Hi, we keep losing data-hall jobs because we have nothing tidy to put under a patch panel. I'd like you to design a 2U horizontal cable manager for 19-inch racks. It goes under a 48-port panel or switch and takes the cords, 5 to 7 mm thick, off to either side or through to the back of the rack. One cord must go in or come out without disturbing the rest, and they must stay put once they're in. On the way to the rear they mustn't rest on cut steel, and we can't leave an open hole between the cold and hot aisles. People tie bundles with 16 mm hook-and-loop straps. From the front it should look closed and hide the rack screws. Technicians need to get in bare-handed, from above or below, with a pull of 15 to 40 N, then have both hands free.

It mounts on the front posts only, to EIA-310: panel 482.6 x 88.1 mm, slot columns 465.1 mm apart, M6 screws, 450 mm clear between the posts. Closed, it can stand at most 180 mm out from the posts, or the rack door won't shut. It carries 5 kg of cords, spread along it, and when full and closed it may dip no more than 1 mm into the unit below. One person holds it up while driving the screws, so keep it under 2.5 kg. The fixed metalwork has to earth through the posts without a separate wire.

We expect to sell 4,000 a year, and I need it packed at the door for about €20, tooling included. We're an ordinary enclosure maker: laser and turret punching, press brakes, welding, powder and wet paint, and an assembly bench. We buy in mouldings, extrusions, castings, turned parts, springs, rubber, brushes and fasteners from regular suppliers.

## Design

**What the rack and the cords demand**

1. **Load.** Five kilograms is 49 N. Spread over a floor about 130 mm deep and held only at the back, it acts some 65 mm out, so the moment at the rear is 49 × 65 = 3,200 N·mm. The hard target is the 1 mm dip, so stiffness matters more than strength.
2. **Cords.** Forty-eight cords make eight groups of six. The entry must hold a 5 mm cord yet pass a 7 mm one, so something has to give.

**A trough that hangs from its back**

3. **One folded sheet.** Side walls would stiffen a tray, but they close the ends by which cords leave. I use a cantilever: back plate, ears, tray and a top flange in one blank with four bends. Welding on a separate tray adds a fixture and an operation, which the €20 argues against.
4. **2 mm S355 steel.** I estimate that the cords alone bring the front down about 1.7 mm. Stiffness goes with thickness cubed, so 1.5 mm sheet gives 1.7 × (2/1.5)³ = 4 mm. Going to 2.5 mm adds a quarter to a chassis of about 1.5 kg and takes the unit to about 2.5 kg, the whole allowance.
5. **Room to sag.** The tray's underside stands 2 mm above the ears' lower edge. The hinge axes are set 0.5 mm high, because the empty unit settles too. The lower one and the cover's lower edge stand another 1.3 mm higher, for error at the main fold.

**Letting one cord through**

6. **Bending fingers.** Steel fingers could be punched from the same sheet, but one 17 mm wide, 2 mm thick and 122.5 mm long has a sideways stiffness of 3 × 210,000 × 819 / 122.5³ = 280 N/mm. It won't move for a cord. The gap would have to be 7 mm, and 5 mm cords would fall out.
7. **One moulded comb.** Nine fingers at 44.45 mm make the eight gaps. Each ends in a 40 mm T-bar, which leaves 4.45 mm between neighbours. A 7 mm cord moves each tip (7 − 4.45)/2 = 1.3 mm, for an estimated 4 N a finger. Much shorter fingers would be far stiffer, so I use most of the depth that the door allows. Nine separate fingers would mean 36,000 pieces a year to fit.
8. **Section.** The fingers are 17 × 9.5 mm channels with 2 mm walls and rounded undersides for the cords. The two end fingers have added ribs. Flame-retardant PC-ABS suits a part among live equipment.

**Passing to the rear without a hole**

9. **Two windows, not one.** They leave a 24 mm post in the middle and 35.5 mm at each side, 95 mm of fold in all. The cords' mean bending stress there is 3,200 / (95 × 2²/6) = 51 MPa. One wide window would lose the middle post and leave the tray hanging by its ends.
10. **Bristles.** A rubber flap lifts as a whole for one cord; bristles bend only where they are touched. A bought strip hangs behind each window. Its tufts span 178 mm across a 170 mm opening and reach 1 mm below the sill's crest.
11. **Lined edges.** The windows run down through the fold, so that cords go straight back from the floor. A moulded frame lines the jambs, and its sill stands 2 mm above the floor, crowned to 25 mm radius. Below the brush holders its collars reach 2 mm past the plate's rear face; flush ones would let a cord pulled flat sideways touch the window's rear corner.

**A front that opens either way**

12. **Four snap clips instead of a hinge.** A fixed hinge opens one way only. Here two clips grip the T-bars at the top and two grip pins at the bottom. Pull either long edge and the other pair becomes the hinge. The cover runs 43 mm past the end T-bars on each side, which gives fingers a hold.
13. **Grip.** The jaws have a 5.7 mm bore and a 4.9 mm mouth, on 6 mm bars above and 6.2 mm pins below. The stouter pins make the lower edge hold harder. Flared lips, 8.8 mm across, find the bars when the tray has sagged.
14. **Clear swing.** The tray's front steps up to a ledge, and the pins hang beneath it. The lip stands 16 mm behind the pins and the clips' outer corners reach 13.1 mm from them, so the cover swings past plumb, at 165°, and stops at 214°. The lip also keeps cords in.
15. **Cover.** It is flat 1.2 mm steel, 482.6 × 85.7 mm, about 0.39 kg. A moulded cover would need another tool nearly half a metre long; this one needs only the punch and the coating line.

**Making 4,000 a year**

- *Chassis:* turret-punched, folded and powder coated. Every bend has a 3 mm inside radius, with reliefs where folds meet the ears. The backs of the ears are masked and stay bare for earthing.
- *Cover:* punched and powder coated, with no folds.
- *Comb, frames and pivot blocks:* injection-moulded in PC-ABS in two-plate tools without slides. Comb and blocks part through the axis of their round bars.
- *Clips:* moulded in acetal for its spring. One design serves all four places, 16,000 a year from one tool.
- *Bought:* two brush strips with flame-retardant bristles, and twelve identical 2.9 × 9.5 mm thread-forming screws with teeth under their heads.

**Assembly, in the order that keeps the screws within reach**

1. Hold the pivot blocks under the ledge and screw them from above, before the fingers cover the screws.
2. Push the frames into the windows and drop their hooks behind the floor's edge. Lay the brushes behind and drive two screws through each into its frame. One of the two cuts its thread in the back plate on the way, so hold the frame tight against the plate.
3. Set the comb's two pegs in the flange. Drive its four screws from below, through the tray's strap slots.
4. Push the clips onto the cover until they snap, then snap the cover on.

**Check against the brief**

- *Rack fit:* met. The panel is 482.6 × 88.1 mm with slot columns 465.1 mm apart; the parts behind it span 380 mm of the 450 mm between the posts.
- *180 mm from the posts:* met, 162.8 mm.
- *2.5 kg:* met, 2.17 kg.
- *5 kg with 1 mm of dip:* to be tested. With both axes only 0.5 mm high, I estimate 0.7 to 0.8 mm at the lower clips. Half a degree of error at the main fold moves the front 1.3 mm, so that angle must be gauged, and 0.8 + 1.3 = 2.1 mm would be too much. The lower pins' extra 1.3 mm brings it back to 0.8 mm. The tray's underside, nearer the posts, then dips about 0.7 mm.
- *Cords of 5 to 7 mm, one at a time:* not shown. The gap is 5 − 4.45 = 0.55 mm too narrow for the thinnest cord, but at 4 / 1.3 = 3.1 N/mm a sideways pull of 1.7 N on one fingertip opens it that far. The hold and the force to pass a cord are to be tested, and the T-bars lengthened if cords slip out.
- *No cut steel on the way to the rear:* missed in part. The frames line the windows, but on the floor cords can lie across the strap openings, whose punched edges are only brushed and powder coated. A cord pulled hard upwards can touch the brush holder's edge. One that turns back at the comb's root can rest on the top flange's front edge, which a lip on the root must cover. The strap openings need moulded rims, whose shape has to be worked out: beside the tongues' heads there are only 2.5 mm, and two of the comb screws' heads pass 1.25 mm from the ends of their slots. The holders need edge trim, and how it holds beside the bristles has to be worked out too.
- *No open hole:* missed in part. The bristles cover the windows and limit air without sealing. Beside the flange the back plate rises to its full height; 5 mm lower, it would leave a gap of about 24 × 5 mm at each end of the comb's root. The root stands 0.5 mm from the plate, and its rear wall closes the fingers' hollows, which would otherwise leave a gap of about 13 × 7.5 mm each. A crest on that wall ends 0.3 mm below the panel's upper edge, where the bare root would leave a slot of 1.6 mm. A slot 2 mm high stays open below the tray, as do the 3 mm wide reliefs at the folds' ends. Both need foam, whose thickness and softness have to be worked out, so that it seals without lifting the tray or catching as the unit goes in.
- *16 mm straps:* met, with 32 mm slots and T-shaped tongues that leave 19 mm for the strap.
- *Closed look, screws hidden:* met with the lower screws in the second slots, 21.8 mm up; the cover is as wide as the panel and reaches down to 2.35 mm. In the lowest slots, 5.95 mm up, 10 mm heads would show 1.4 mm beneath it.
- *15 to 40 N:* to be tested. I estimate 22 to 28 N at the top edge and 28 to 35 N at the bottom.
- *Both hands free:* met with the cover swung down or taken off; missed when it is lifted, as it must then be held. Would the buyer accept removing it for work from below?
- *Earthing:* the chassis bonds through its bare ears, resistance to be tested. The brushes' metal holders lie on paint, and screws into plastic alone would leave them unearthed. One screw in each therefore cuts its thread in the 2 mm back plate, 2 / 1.1 = 1.8 turns at its pitch, and the teeth under its head bite into the holder; that resistance is to be tested too. The cover, on plastic clips, isn't bonded, but it comes off and so isn't fixed metalwork.
- *€20:* not costed. The single blank, flat cover, shared clip and screw, and simple tools serve it.

Trade-offs, none of which I accept as drawn:

- The tray is no step or handle. By estimate, 50 N on the front of a full, open tray yields the ear reliefs locally, 100 N on an empty one leaves a set, and about 190 N folds it. Hands will still grab it, so low steel gussets, with edge trim where cords leave over them, must tie its ends to the ears; load and size have to be worked out.
- A finger tip yields at about 19 N downward. A hand can exceed that, so the fingers need a stronger section that still bends sideways; its size has to be worked out.
- With the cover off, only straps keep cords that are piled higher than the 17.8 mm lip from bulging out in front. The ledge needs moulded retainers that let one cord through, in a shape yet to be found.
- Cords can bend tighter than 25 mm round the fingers and at the sill's ends. The sill's ends must be rounded to that radius. The fingers can't be at this pitch, as a quarter turn on each side takes 2 × 25 = 50 mm of 44.45 mm. They must stand farther apart, with fewer gaps, and still bend sideways; their shape has to be worked out.
- The acetal clips aren't flame-retardant. They need a flame-retardant polyamide, with their jaws sized and their grip tested afresh.

None of these changes is in the model that follows yet. All of them hold up its release, as does the buyer's answer on the lifted cover, and the changed unit must be weighed and costed first.

design.py (build123d, millimetres) builds the pieces and their assembly, and ends with product, the parts list, where each made piece names the folder of its shop programs. Its other words: bodies: what moves as one, the first standing still; joins: how the copies of a body hold; joints: a tree, each at 0 in the pose drawn; holds_by: the pair that keeps a setting, or hand, or load; flexible: thin and springy; stops: copies that meet at the end of a range; order: each copy with the way it comes from, and how far; show: about six seconds of the product at work; stands: false if it is held, hung or bolted down; mounted: what a wall, door or bench holds; bends: pressed aside as the other moves; carries: the load of its use; yearly: how many are made in a year; spec: the ratings, loads, sizes and flows of such a product; tools: tool points with their payload.

FILE: design.py
"""2U horizontal cable manager: steel tray, moulded finger comb, two brush windows and a snap-on cover."""
from math import acos, asin, atan, cos, degrees, hypot, radians, sin, sqrt, tan

from build123d import *


# Rack face to EIA-310, 2U. The front of the ears is y = 0.
U = 44.45
PANEL_W, PANEL_H = 482.6, 88.1
SLOT_SPAN = 465.1
SLOT_L, SLOT_W = 10, 7  # for M6 rack screws
SLOT_Z = [PANEL_H / 2 + unit * U + z for unit in (-1, 0) for z in (6.35, 22.225, 38.1)]
CORNER_R = 5

# Sheet steel
SHEET, BEND_R, COVER_T = 2, 3, 1.2
PLAY = 0.5  # a side, between a coated punched edge and a moulding
BEND_OUT = BEND_R + SHEET
RELIEF_W, RELIEF_PAST, PUNCH_R = 3, 1.5, 1

# Tray: it stands above the ears' lower edge, so that it keeps out of the next rack unit when it is full
TRAY_W, TRAY_Z = 443, 2
FLOOR_Z, FOLD_Z = TRAY_Z + SHEET, TRAY_Z + BEND_OUT
STRAP_X, STRAP_Y, STRAP_L, STRAP_W = (-151, -48, 48, 151), -18, 32, 10
TIE_X, TIE_Y, TIE_L, TIE_W = (-178, -58, 58, 178), -46, 37, 26
TIE_STEM, TIE_HEAD, TIE_GAP = 9, 9, 2.5  # a T-shaped tongue stands in each tie opening

# Hinge axes: the T-bars above, the pins of the pivot blocks below
PIVOT_D, PIVOT_Y, PIVOT_INSET = 6, -148.5, 5.5
SAG_ROOM = 0.5  # both axes and the cover stand this much high, and settle with the tray in the rack
FOLD_ROOM = 1.3  # the lower axis and the cover's lower edge stand higher still, for half a degree of error at the main fold
PIN_Z, BAR_Z = PIVOT_INSET + SAG_ROOM + FOLD_ROOM, PANEL_H - PIVOT_INSET + SAG_ROOM
COVER_Z = (PIN_Z + BAR_Z) / 2

# Finger comb
FINGERS, FINGER_PITCH = 9, U
FINGER_X = [(i - FINGERS // 2) * FINGER_PITCH for i in range(FINGERS)]
FINGER_W, FINGER_H, FINGER_RISE = 17, 9.5, 3.4  # the rims stand FINGER_RISE over the bars' axis
WALL, DRAFT = 2, 1
ROOT_L, ROOT_H, ROOT_R = 400, 10.5, 0.8
ROOT_REAR, ROOT_FRONT = -PLAY, -26  # close to the back plate, to keep air from passing between them
ROOT_Y = (ROOT_REAR + ROOT_FRONT) / 2
ROOT_DROP = ROOT_H - FINGER_RISE
CREST_T, CREST_H = 1, 1.3  # on the root's rear wall, toward the unit above
BAR_L, BAR_END_R = 40, 1.5
TIP_PAST = 0.5  # a trough ends this far before or behind its T-bar
OPEN_TIPS = FINGER_X[::3]  # here the trough runs out through the T-bar
RIB, RIB_L = 1.4, 60  # ribs in the two end fingers
FLANGE_W, FLANGE_Z = 386, BAR_Z - ROOT_DROP  # the chassis's top flange carries the comb
PEG_D, PEGS = 3, [(side * FINGER_PITCH / 2, STRAP_Y) for side in (-1, 1)]  # locate it there

# Thread-forming screws, toothed under the head
SCREW_D, SCREW_L, SCREW_HEAD_D, SCREW_HEAD_H = 2.9, 9.5, 5.5, 2.4
PILOT_D, PILOT_L, BOSS_D = 2.4, 9, 6
CLEAR_D, CLEAR_L = 3.4, 5  # the long comb takes slots
EARTH_D = 2.5  # in the back plate, for the one screw in each brush holder that earths it
COMB_SCREWS = [(x, STRAP_Y) for x in (-156, -60, 60, 156)]
FRAME_SCREWS = [(x, 63.5) for x in (-70, 70)]

# Brush windows: they run down through the tray's fold, and a frame lines the steel edges that cords meet
FRAME_X = (-99, 99)
FRAME_W, FRAME_T, FRAME_TOP = 190, 2.5, 68
OPENING_W, OPENING_TOP = 170, 53
COLLAR_T, COLLAR_H = 1.5, 1.8  # along the jambs
SILL_H, SILL_R, SILL_FRONT, SILL_REAR = 2, 25, 7, 4  # the sill is crowned to a copper cord's bend radius
SILL_NOSES = (2.5, 0.5)  # radii at the rear and the front
HOOK_H, HOOK_PLAY = 1.5, 0.3  # it hooks behind the floor's edge
FRAME_PILOT_L, FRAME_BOSS_H = 7, 8.5
WINDOW_W, WINDOW_Y = OPENING_W + 2 * (COLLAR_T + PLAY), -BEND_R - PUNCH_R
WINDOW_TOP = OPENING_TOP + HOOK_H + 2 * PLAY  # room to lift the hook over the floor
BRUSH_SCREWS = [(x + dx, z) for x in FRAME_X for dx, z in FRAME_SCREWS]
HOLDER_L, HOLDER_H, HOLDER_T, HOLDER_Z = 182, 25, 1.5, 50  # stock brush holder 8 x 25 for 45 of free bristle
CHANNEL_W, CHANNEL_H, HOLDER_HOLE_D = 8, 9, 4
TUFTS, TUFT_PITCH, TUFT_D, TUFT_L = 36, 5, 2.8, 45

# Hinge clip, about its axis
CLIP_X = (FINGER_X[0] + FINGER_PITCH / 2, FINGER_X[-1] - FINGER_PITCH / 2)
CLIP_W, CLIP_H, CLIP_TOP, CLIP_T, CLIP_R, CLIP_DRAFT = 22, 19.5, 5, 1.5, 0.5, 0.5
COVER_GAP = 9.5  # from the axis to the back of the cover
COAT_ROOM = 0.1  # for the powder on each face and edge of the cover
CLIP_FACE = COVER_GAP + COVER_T + COAT_ROOM + CLIP_T
REAR_LEG, PINCH = 13.5, 0.3  # a bead at the foot of the rear leg presses on the cover
JAW_BORE, JAW_MOUTH, JAW_T = 5.7, 4.9, 1.3  # the jaws are moulded closer than the bar that they grip
JAW_SLIT, JAW_LAND = 1.6, 0.5  # the slit is too narrow for the bar to wedge it open
JAW_FLARE, JAW_LEAD = 8.8, 35  # the lips find the T-bars when the tray is full
BARB_W, BARB_L, BARB_H, BARB_LAND, BARB_Z = 10, 3.5, 0.9, 0.5, -10

# Cover, about its middle
COVER_H = 87 - FOLD_ROOM
NOTCH_W, NOTCH_Z = CLIP_W + PLAY, BAR_Z - COVER_Z + CLIP_TOP - CLIP_T - COAT_ROOM
CATCH_W, CATCH_H = BARB_W + 2 * PLAY, BARB_L + PLAY  # windows for the barbs
CATCH_Z = BAR_Z - COVER_Z + BARB_Z - BARB_L / 2

# The tray's front steps up to a ledge, clear of the cover's swing; sizes from the lower axis
LIP_GAP, LEDGE_RISE, LEDGE_REACH = 16, 12.5, 7
LIP_Y, LEDGE_Y, LEDGE_Z = PIVOT_Y + LIP_GAP, PIVOT_Y - LEDGE_REACH, PIN_Z + LEDGE_RISE

# Pivot block: a pin between two posts that hang under the ledge
PIN_D = 6.2  # stouter than a T-bar, so that the lower clips hold harder than the upper ones
POST_D, POST_DROP, NOSE_L, NOSE_R = 7, 3.5, 9, 1  # the posts' pointed noses steer the clip between them
POST_PITCH = CLIP_W + 2 * PLAY + POST_D
BLOCK_SCREWS = [(x + side * POST_PITCH / 2, PIVOT_Y) for x in CLIP_X for side in (-1, 1)]

# Opened, the cover hangs plumb. Pushed further, the lower clips' faces meet the foot of the lip, which presses the jaws straight onto the pins.
HANG = round(180 - degrees(atan((COVER_GAP + COVER_T / 2) / (COVER_Z - PIN_Z))))
FOOT_Y, FOOT_Z = LIP_GAP + BEND_OUT, FOLD_Z - PIN_Z  # the centre of that fold, from the pins
SWING = round(180 + degrees(acos((CLIP_FACE + BEND_OUT) / hypot(FOOT_Y, FOOT_Z)) + atan(FOOT_Z / FOOT_Y)), 1)

UP, DOWN, RIGHT = (Align.CENTER, Align.MIN), (Align.CENTER, Align.MAX), (Align.MIN, Align.CENTER)


def tie_opening():
    """The opening round one T-shaped tie tongue, whose root lies toward +x."""
    with BuildSketch() as opening:
        Rectangle(TIE_L, TIE_W)
        with Locations((TIE_HEAD - TIE_L / 2, 0)):
            Rectangle(TIE_L, TIE_STEM, align=RIGHT, mode=Mode.SUBTRACT)
            Rectangle(TIE_HEAD, TIE_W - 2 * TIE_GAP, align=RIGHT, mode=Mode.SUBTRACT)
        fillet(opening.vertices(), PUNCH_R)
    return opening.sketch


def make_chassis():
    mid = SHEET / 2
    with BuildPart() as chassis:
        # Back plate with its ears, bend reliefs, rack slots and holes for the brushes
        with BuildSketch(Plane.XZ):
            RectangleRounded(PANEL_W, PANEL_H, CORNER_R, align=UP)
            for width, z, side in ((TRAY_W, FOLD_Z, -1), (FLANGE_W, FLANGE_Z - BEND_OUT, 1)):
                with Locations((0, z + side * U / 2)):
                    Rectangle(width + RELIEF_W, U, mode=Mode.SUBTRACT)
                    with GridLocations(width + RELIEF_W, 0, 2, 1):
                        SlotOverall(U + 2 * RELIEF_PAST, RELIEF_W, rotation=90, mode=Mode.SUBTRACT)
            with Locations(*[(0, z) for z in SLOT_Z]), GridLocations(SLOT_SPAN, 0, 2, 1):
                SlotOverall(SLOT_L, SLOT_W, mode=Mode.SUBTRACT)
            with Locations(*BRUSH_SCREWS[1::2]):
                Circle(CLEAR_D / 2, mode=Mode.SUBTRACT)
            with Locations(*BRUSH_SCREWS[::2]):
                Circle(EARTH_D / 2, mode=Mode.SUBTRACT)
        extrude(amount=-SHEET)
        # Top flange
        with BuildSketch(Plane.YZ):
            with BuildLine():
                FilletPolyline((mid, FLANGE_Z - BEND_OUT - mid), (mid, FLANGE_Z - mid), (ROOT_FRONT, FLANGE_Z - mid), radius=BEND_R + mid)
            trace(line_width=SHEET)
        extrude(amount=FLANGE_W / 2, both=True)
        # Tray, lip and ledge
        with BuildSketch(Plane.YZ):
            with BuildLine():
                FilletPolyline((mid, FOLD_Z + mid), (mid, TRAY_Z + mid), (LIP_Y + mid, TRAY_Z + mid), (LIP_Y + mid, LEDGE_Z + mid),
                               (LEDGE_Y, LEDGE_Z + mid), radius=BEND_R + mid)
            trace(line_width=SHEET)
        extrude(amount=TRAY_W / 2, both=True)
        fillet(chassis.edges().filter_by(Axis.Z).group_by(Axis.Y)[0], CORNER_R)
        # Windows, in the back plate and through the fold
        with BuildSketch(Plane.XZ), Locations(*[(x, 0) for x in FRAME_X]):
            RectangleRounded(WINDOW_W, WINDOW_TOP, PUNCH_R, align=UP)
        extrude(amount=BEND_R, both=True, mode=Mode.SUBTRACT)
        # The windows' lower edges, strap slots, tie tongues and holes for the pivot blocks
        with BuildSketch():
            with Locations(*[(x, WINDOW_Y) for x in FRAME_X]):
                RectangleRounded(WINDOW_W, U, PUNCH_R, align=UP)
            with Locations(*[(x, STRAP_Y) for x in STRAP_X]):
                Rectangle(STRAP_L, STRAP_W)
            with Locations(*[Location((x, TIE_Y), 0 if x > 0 else 180) for x in TIE_X]):
                add(tie_opening())
            with Locations(*BLOCK_SCREWS):
                Circle(CLEAR_D / 2)
        extrude(amount=LEDGE_Z + SHEET, mode=Mode.SUBTRACT)
        # The comb's pegs, and its screws, which are driven through the strap slots
        with BuildSketch(Plane.XY.offset(FLANGE_Z)):
            with Locations(*PEGS):
                Circle(CLEAR_D / 2)
            with Locations(*COMB_SCREWS):
                SlotOverall(CLEAR_L, CLEAR_D)
        extrude(amount=-SHEET, mode=Mode.SUBTRACT)
    return chassis.part


def make_cover():
    with BuildPart() as cover:
        with BuildSketch():
            RectangleRounded(PANEL_W, COVER_H, CORNER_R)
            for side in (1, -1):
                with Locations(*[(x, side * (NOTCH_Z + CLIP_T)) for x in CLIP_X]):
                    Rectangle(NOTCH_W, 2 * CLIP_T, mode=Mode.SUBTRACT)
                with Locations(*[(x, side * CATCH_Z) for x in CLIP_X]):
                    Rectangle(CATCH_W, CATCH_H, mode=Mode.SUBTRACT)
        extrude(amount=COVER_T)
    return cover.part


def round_bottomed(half, depth, lean, side_view):
    """A bar along y with an elliptical bottom and sides that lean out by lean degrees, trimmed to side_view."""
    rim = half + FINGER_RISE * tan(radians(lean))
    with BuildPart() as bar:
        with BuildSketch(Plane.XZ):
            with BuildLine():
                EllipticalCenterArc((0, 0), half, depth, start_angle=180, arc_size=180)
                Polyline((half, 0), (rim, FINGER_RISE), (-rim, FINGER_RISE), (-half, 0))
            make_face()
        extrude(amount=PIVOT_D * 2 - PIVOT_Y)
        with BuildSketch(Plane.YZ):
            Polygon(*side_view, align=None)
        extrude(amount=FINGER_W, both=True, mode=Mode.INTERSECT)
    return bar.part


def finger(x):
    """The outside of the finger at x, from the root's rear wall to its tip."""
    rear, reach = ROOT_REAR - WALL / 2, FINGER_H
    if x in OPEN_TIPS:
        tip = PIVOT_Y - PIVOT_D / 2 - TIP_PAST
        nose = [(tip + TIP_PAST, reach), (tip, 0), (tip + TIP_PAST, -reach)]
    else:
        nose = [(PIVOT_Y + reach / 2, reach), (PIVOT_Y, 0), (PIVOT_Y + reach, -reach)]
    return Pos(x, 0, 0) * round_bottomed(FINGER_W / 2, FINGER_H - FINGER_RISE, -DRAFT, [*nose, (rear, -reach), (rear, reach)])


def trough(x):
    """The hollow in the top of the finger at x, less the ribs of an end finger."""
    rear, reach = ROOT_REAR - WALL, FINGER_H
    tip, run = (PIVOT_Y - PIVOT_D, 1) if x in OPEN_TIPS else (PIVOT_Y + PIVOT_D / 2 + TIP_PAST, reach)
    side_view = [(tip - run, reach), (tip + run, -reach), (rear - 1, -reach), (rear + 1, reach)]
    with BuildPart() as hollow:
        add(round_bottomed(FINGER_W / 2 - WALL, FINGER_H - FINGER_RISE - WALL, DRAFT, side_view))
        if x in (FINGER_X[0], FINGER_X[-1]):
            with BuildSketch(Plane.XY.offset(FINGER_RISE)):
                with Locations((0, ROOT_REAR)):
                    Rectangle(RIB, RIB_L, align=DOWN)
                with Locations((0, ROOT_REAR - RIB_L)):
                    Rectangle(FINGER_W, RIB)
            extrude(amount=-FINGER_H, taper=-DRAFT, mode=Mode.SUBTRACT)
    return Pos(x, 0, 0) * hollow.part


def root_hollow():
    """What is cored out of the root beam from below, round the ribbed screw bosses and pegs."""
    with BuildPart() as hollow:
        with BuildSketch(Plane.XY.offset(-ROOT_DROP)):
            with Locations((0, ROOT_Y)):
                Rectangle(ROOT_L - 2 * WALL, ROOT_REAR - ROOT_FRONT - 2 * WALL)
            for spots, diameter in ((COMB_SCREWS, BOSS_D), (PEGS, PEG_D)):
                with Locations(*spots):
                    Circle(diameter / 2, mode=Mode.SUBTRACT)
                    Rectangle(RIB, U, mode=Mode.SUBTRACT)
        extrude(amount=ROOT_H - WALL, taper=DRAFT / 2)
        with BuildSketch(Plane.XY.offset(-ROOT_DROP)):
            with Locations(*COMB_SCREWS):
                Circle(PILOT_D / 2)
        extrude(amount=PILOT_L, taper=DRAFT / 2)
    return hollow.part


def t_bar():
    with BuildPart() as bar:
        Cylinder(PIVOT_D / 2, BAR_L, rotation=(0, 90, 0))
        fillet(bar.edges().filter_by(GeomType.CIRCLE), BAR_END_R)
    return bar.part


def make_comb():
    """z = 0 is the mould's parting, through the axis of the T-bars."""
    with BuildPart() as comb:
        with BuildSketch() as plan:
            with Locations((0, ROOT_Y)):
                Rectangle(ROOT_L, ROOT_REAR - ROOT_FRONT)
        extrude(plan.sketch, FINGER_RISE, taper=DRAFT)
        extrude(plan.sketch, ROOT_DROP, dir=(0, 0, -1), taper=DRAFT)
        add(root_hollow(), mode=Mode.SUBTRACT)
        add([finger(x) for x in FINGER_X])
        shoulders = comb.edges(Select.NEW).filter_by_position(Axis.Y, ROOT_FRONT - ROOT_R, ROOT_FRONT + ROOT_R)
        fillet(shoulders, ROOT_R)
        add([trough(x) for x in FINGER_X if x not in OPEN_TIPS], mode=Mode.SUBTRACT)
        with Locations(*[(x, PIVOT_Y) for x in FINGER_X]):
            add(t_bar())
        add([trough(x) for x in OPEN_TIPS], mode=Mode.SUBTRACT)
        with BuildSketch(Plane.XY.offset(-ROOT_DROP)) as pegs, Locations(*PEGS):
            Circle(PEG_D / 2)
        extrude(pegs.sketch, SHEET, dir=(0, 0, -1), taper=DRAFT)
        with BuildSketch(Plane.XY.offset(FINGER_RISE)) as crest, Locations((0, ROOT_REAR - WALL / 2)):
            Rectangle(ROOT_L - WALL, CREST_T)
        extrude(crest.sketch, CREST_H, taper=DRAFT)
    return comb.part


def frame_hollows():
    """The pilots in the frame's bosses, and room for the tray's fold behind the feet of its legs."""
    with BuildPart() as hollows:
        with BuildSketch(), Locations(*FRAME_SCREWS):
            Circle(PILOT_D / 2)
        extrude(amount=FRAME_PILOT_L, taper=DRAFT / 2)
        for side in (-1, 1):
            with BuildSketch(Plane.YZ.offset(side * (OPENING_W / 2 + COLLAR_T))):
                Polygon((FOLD_Z, 0), (FLOOR_Z, FRAME_T - PLAY), (TRAY_Z, 0), align=None)
            extrude(amount=FRAME_W / 2 - OPENING_W / 2, dir=(side, 0, 0))
    return hollows.part


def sill():
    """The frame's crowned lower bar, which laps the floor and hooks behind its edge."""
    with BuildPart() as bar:
        with BuildSketch(), Locations((0, FLOOR_Z - HOOK_H)):
            Rectangle(OPENING_W + 2 * COLLAR_T, SILL_R, align=UP)
        extrude(amount=SILL_R, both=True, taper=DRAFT)
        with BuildSketch(Plane.YZ) as section:
            with Locations((FLOOR_Z + SILL_H - SILL_R, 0)):
                Circle(SILL_R)
            with Locations((0, -SILL_REAR)):
                Rectangle(SILL_R, SILL_REAR + SILL_FRONT, align=Align.MIN, mode=Mode.INTERSECT)
            with Locations((FLOOR_Z, -WINDOW_Y - HOOK_PLAY)):
                Rectangle(SILL_R, SILL_R, rotation=-DRAFT, align=(Align.MAX, Align.MIN), mode=Mode.SUBTRACT)
            for end, radius in zip((0, -1), SILL_NOSES):
                fillet(section.vertices().group_by(Axis.Y)[end].sort_by(Axis.X)[-1], radius)
        extrude(amount=FRAME_W, both=True, mode=Mode.INTERSECT)
    return bar.part


def make_frame():
    """Brush frame, lying on its back: z = 0 is the back plate's face, y its height."""
    foot = FLOOR_Z + PLAY
    with BuildPart() as frame:
        with BuildSketch():
            with Locations((0, foot)):
                Rectangle(FRAME_W, FRAME_TOP - foot, align=UP)
            Rectangle(OPENING_W, OPENING_TOP, align=UP, mode=Mode.SUBTRACT)
        extrude(amount=FRAME_T, taper=DRAFT)
        with BuildSketch(), Locations(*FRAME_SCREWS):
            Circle(BOSS_D / 2)
        extrude(amount=FRAME_BOSS_H, taper=DRAFT)
        # Collars, which enter the window and, below the brush holder, reach past the plate's rear face
        for top, reach in ((OPENING_TOP, COLLAR_H), (HOLDER_Z - PLAY, SILL_REAR)):
            with BuildSketch(), Locations((0, foot)), GridLocations(OPENING_W + COLLAR_T, 0, 2, 1):
                Rectangle(COLLAR_T, top - foot, align=UP)
            extrude(amount=reach, dir=(0, 0, -1), taper=DRAFT)
        add(sill())
        add(frame_hollows(), mode=Mode.SUBTRACT)
    return frame.part


def block_pilots():
    """They run right through the posts, and core them out."""
    with BuildPart() as pilots:
        with BuildSketch(Plane.XY.offset(-LEDGE_RISE)), GridLocations(POST_PITCH, 0, 2, 1):
            Circle(PILOT_D / 2)
        extrude(amount=LEDGE_RISE + POST_DROP, taper=DRAFT / 2)
    return pilots.part


def make_block():
    """Pivot block, upside down: its pin lies along x, in the mould's parting."""
    lead = asin(POST_D / 2 / NOSE_L)
    flank = Vector(cos(lead), -sin(lead)) * POST_D / 2
    with BuildPart() as block:
        with BuildSketch() as posts:
            with GridLocations(POST_PITCH, 0, 2, 1):
                Circle(POST_D / 2)
                Polygon((-flank.X, flank.Y), (0, -NOSE_L), (flank.X, flank.Y), align=None)
            fillet(posts.vertices().group_by(Axis.Y)[0], NOSE_R)
        extrude(posts.sketch, POST_DROP, taper=DRAFT / 2)
        extrude(posts.sketch, LEDGE_RISE, dir=(0, 0, -1), taper=DRAFT / 2)
        Cylinder(PIN_D / 2, POST_PITCH, rotation=(0, 90, 0))
        add(block_pilots(), mode=Mode.SUBTRACT)
    return block.part

def make_clip():
    """The hinge axis is z; the cover lies toward -x, its edge toward +y."""
    slot_front, slot_rear = CLIP_T - CLIP_FACE, COAT_ROOM - COVER_GAP
    back, stem, rear_foot = slot_rear + CLIP_T, JAW_SLIT / 2 + JAW_T, CLIP_TOP - REAR_LEG
    nose = sqrt(JAW_BORE**2 - JAW_MOUTH**2) / 2 + JAW_LAND
    tip = nose + (JAW_FLARE - JAW_MOUTH) / 2 / tan(radians(JAW_LEAD))
    lip = JAW_MOUTH / 2 + JAW_T / 2
    with BuildPart() as clip:
        with BuildSketch() as profile:
            # Saddle over the cover's edge
            with Locations((-CLIP_FACE, CLIP_TOP)):
                Rectangle(CLIP_T, CLIP_H, align=(Align.MIN, Align.MAX))
                Rectangle(CLIP_FACE + back, REAR_LEG, align=(Align.MIN, Align.MAX))
            fillet([v for v in profile.vertices() if v.X < slot_front - CLIP_R or v.X > slot_rear], CLIP_R)
            with Locations((slot_front, CLIP_TOP - CLIP_T)):
                Rectangle(slot_rear - slot_front, CLIP_H, align=(Align.MIN, Align.MAX), mode=Mode.SUBTRACT)
            with Locations((slot_rear - PINCH + CLIP_T / 2, rear_foot + CLIP_T)):
                Circle(CLIP_T / 2)
            # Two sprung jaws with flared lips
            Circle(JAW_BORE / 2 + JAW_T)
            with Locations((back, 0)):
                Rectangle(-back, 2 * stem, align=RIGHT)
                fillet([v for v in profile.vertices() if abs(abs(v.Y) - stem) < 0.01], CLIP_R)
                SlotOverall(-back, JAW_SLIT, align=RIGHT, mode=Mode.SUBTRACT)
            Polygon((0, lip), (0, -lip), (tip - JAW_T, -CLIP_TOP), (tip, -CLIP_TOP), (tip, CLIP_TOP), (tip - JAW_T, CLIP_TOP), align=None)
            Circle(JAW_BORE / 2, mode=Mode.SUBTRACT)
            Rectangle(PIVOT_D, JAW_MOUTH, align=RIGHT, mode=Mode.SUBTRACT)
            Polygon((nose, JAW_MOUTH / 2), (nose, -JAW_MOUTH / 2), (tip, -JAW_FLARE / 2), (tip, JAW_FLARE / 2), align=None, mode=Mode.SUBTRACT)
        extrude(amount=CLIP_W / 2)
        draft(clip.faces().filter_by(Axis.Z, reverse=True), Plane.XY, CLIP_DRAFT)
        # Barb that snaps into the cover's window: on the front leg, which a load on the jaws presses against the cover
        with BuildSketch():
            inside, crest = slot_front - CLIP_T / 2, slot_front + BARB_H
            Polygon((inside, BARB_Z), (inside, BARB_Z - BARB_L), (slot_front - COAT_ROOM, BARB_Z - BARB_L), (crest, BARB_Z - BARB_LAND), (crest, BARB_Z), align=None)
        extrude(amount=BARB_W / 2, taper=CLIP_DRAFT)
        mirror(about=Plane.XY)
    return clip.part


def make_brush():
    """Strip brush in its holder: y = 0 lies on the back plate, the bristles begin at z = 0."""
    with BuildPart() as brush:
        with BuildSketch(Plane.YZ):
            Rectangle(HOLDER_T, HOLDER_H, align=Align.MIN)
            Rectangle(CHANNEL_W, CHANNEL_H, align=Align.MIN)
        extrude(amount=HOLDER_L / 2, both=True)
        with BuildSketch():
            with Locations((0, CHANNEL_W / 2)), GridLocations(TUFT_PITCH, 0, TUFTS, 1):
                Circle(TUFT_D / 2)
        extrude(amount=-TUFT_L)
        with Locations(Plane.XZ), Locations(*[(x, z - HOLDER_Z) for x, z in FRAME_SCREWS]):
            Hole(HOLDER_HOLE_D / 2, HOLDER_T)
    return brush.part

def make_screw():
    point = 0.8 * SCREW_D
    with BuildPart() as screw:
        with BuildSketch(Plane.XZ):
            Polygon((0, -SCREW_L), (SCREW_D / 10, -SCREW_L), (SCREW_D / 2, point - SCREW_L), (SCREW_D / 2, 0), (SCREW_HEAD_D / 2, 0),
                    (SCREW_HEAD_D / 2, SCREW_HEAD_H), (0, SCREW_HEAD_H), align=None)
        revolve(axis=Axis.Z)
        fillet(screw.edges().sort_by(Axis.Z)[-1], SCREW_HEAD_H / 2)
        # Cross recess
        with BuildSketch(Plane.XY.offset(SCREW_HEAD_H)):
            Rectangle(SCREW_D, 0.8)
            Rectangle(0.8, SCREW_D)
        extrude(amount=-SCREW_HEAD_H / 2, mode=Mode.SUBTRACT)
    return screw.part


if __name__ == "__main__":
    chassis, comb, cover, clip = make_chassis(), make_comb(), make_cover(), make_clip()
    frame, brush, block, screw = make_frame(), make_brush(), make_block(), make_screw()
    assembly = Compound(children=[
        Location((0, 0, 0)) * chassis,  # Chassis-1
        Location((0, 0, BAR_Z)) * comb,  # Finger comb-1
        *[Location((x, 0, 0), (90, 0, 0)) * frame for x in FRAME_X],  # Brush frame
        *[Location((x, SHEET, HOLDER_Z)) * brush for x in FRAME_X],  # Brush strip
        *[Location((x, PIVOT_Y, PIN_Z), (0, 180, 0)) * block for x in CLIP_X],  # Pivot block
        *[Location((x, y, LEDGE_Z + SHEET)) * screw for x, y in BLOCK_SCREWS],  # Block screw
        *[Location((x, y, FLANGE_Z - SHEET), (180, 0, 0)) * screw for x, y in COMB_SCREWS],  # Comb screw
        *[Location((x, SHEET + HOLDER_T, z), (-90, 0, 0)) * screw for x, z in BRUSH_SCREWS],  # Brush screw
        Location((0, PIVOT_Y - COVER_GAP, COVER_Z), (90, 0, 0)) * cover,  # Cover-1
        *[Location((x, PIVOT_Y, z), (turn, turn, 0)) * clip for z, turn in ((BAR_Z, 90), (PIN_Z, -90)) for x in CLIP_X],  # Hinge clip
    ])


def copies(name, count):
    return [f"{name}-{i + 1}" for i in range(count)]


CLIPS, BLOCKS = copies("Hinge clip", 4), copies("Pivot block", 2)
TAPPING = {"bought": f"TAPPING {SCREW_D}x{SCREW_L}", "finish": "blackened steel"}

product = {
    "name": "2U horizontal cable manager",
    "yearly": 4000,
    "pieces": {
        # Forming-grade strip S355MC
        "Chassis": {"folder": "chassis", "material": "structural steel S355", "finish": "#2c2c2e paint"},
        "Cover": {"folder": "cover", "material": "steel DC01", "finish": "#2c2c2e paint"},
        "Finger comb": {"folder": "comb", "material": "PC-ABS V0", "finish": "#262628 plastic"},
        "Brush frame": {"folder": "frame", "material": "PC-ABS V0", "finish": "#262628 plastic"},
        "Pivot block": {"folder": "block", "material": "PC-ABS V0", "finish": "#262628 plastic"},
        "Hinge clip": {"folder": "clip", "material": "acetal (POM)", "finish": "#2c2c2e plastic", "flexible": True},
        # Only the bristles are PP; they bend aside for a cord, their channel is steel and its holder aluminium
        "Brush strip": {"bought": f"strip brush {HOLDER_L} long, {TUFT_L} mm flame-retardant PP bristles in an aluminium holder {CHANNEL_W} x {HOLDER_H}",
                        "material": "PP", "finish": "black plastic", "grams": 35},
        "Block screw": TAPPING,
        "Comb screw": TAPPING,
        "Brush screw": TAPPING,
    },
    "bodies": {"frame": ["Chassis-1"], "cover": ["Cover-1", *CLIPS]},
    "joins": [[clip, "Cover-1", "snap"] for clip in CLIPS],
    # The upper clips let go of the T-bars at about 25 N, and the lower ones turn on the pins. The clips hold the cover only shut; open, it hangs.
    "joints": [{"name": "open", "type": "hinge", "on": "frame", "moves": "cover", "at": [0, PIVOT_Y, PIN_Z], "axis": [1, 0, 0],
                "range": [0, SWING], "holds_by": ["Hinge clip-1", "Finger comb-1"]}],
    "stops": [{"joint": "open", "at": 0, "between": ["Hinge clip-1", "Finger comb-1"]},
              {"joint": "open", "at": SWING, "between": ["Hinge clip-3", "Chassis-1"]}],
    "bends": [[clip, bar] for clip, bar in zip(CLIPS, ["Finger comb-1", "Finger comb-1", *BLOCKS])],
    "order": [
        {"put": ["Chassis-1"]},
        {"put": BLOCKS, "from": [0, 0, -1], "travel": 25},
        {"put": copies("Block screw", 4), "from": [0, 0, 1], "travel": 90},
        {"put": copies("Brush frame", 2), "path": [[0, 0, HOOK_H + PLAY], [0, -45, 0], [0, 0, 90]]},
        {"put": copies("Brush strip", 2), "from": [0, 1, 0], "travel": 20},
        {"put": copies("Brush screw", 4), "from": [0, 1, 0], "travel": 25},
        {"put": ["Finger comb-1"], "from": [0, 0, 1], "travel": 30},
        {"put": copies("Comb screw", 4), "from": [0, 0, -1], "travel": 90},
        {"group": "cover", "steps": [
            {"put": ["Cover-1"]},
            {"put": CLIPS[:2], "from": [0, 0, 1], "travel": 25},
            {"put": CLIPS[2:], "from": [0, 0, -1], "travel": 25}]},
        {"put": ["@cover"], "from": [0, -1, 0], "travel": 30},
    ],
    "show": [{"move": {"open": HANG}, "seconds": 3}, {"move": {"open": 0}, "seconds": 3}],
    "carries": [{"on": ["Chassis-1"], "newtons": 50}],
    "stands": False,
    "mounted": ["Chassis-1"],  # by its ears alone, on four M6 screws and cage nuts that aren't drawn
    # For a swap the cover comes off first, then the rack screws
    "spec": {"size": [PANEL_W, round(CLIP_FACE - PIVOT_Y + SHEET + CHANNEL_W), PANEL_H], "grams": 2165, "watts": 0,
             "mates": [["Chassis-1", "rack 19 2U"]],
             "swap": {"pull": [0, -1, 0], "grip": "Chassis-1", "tools": True}},
}
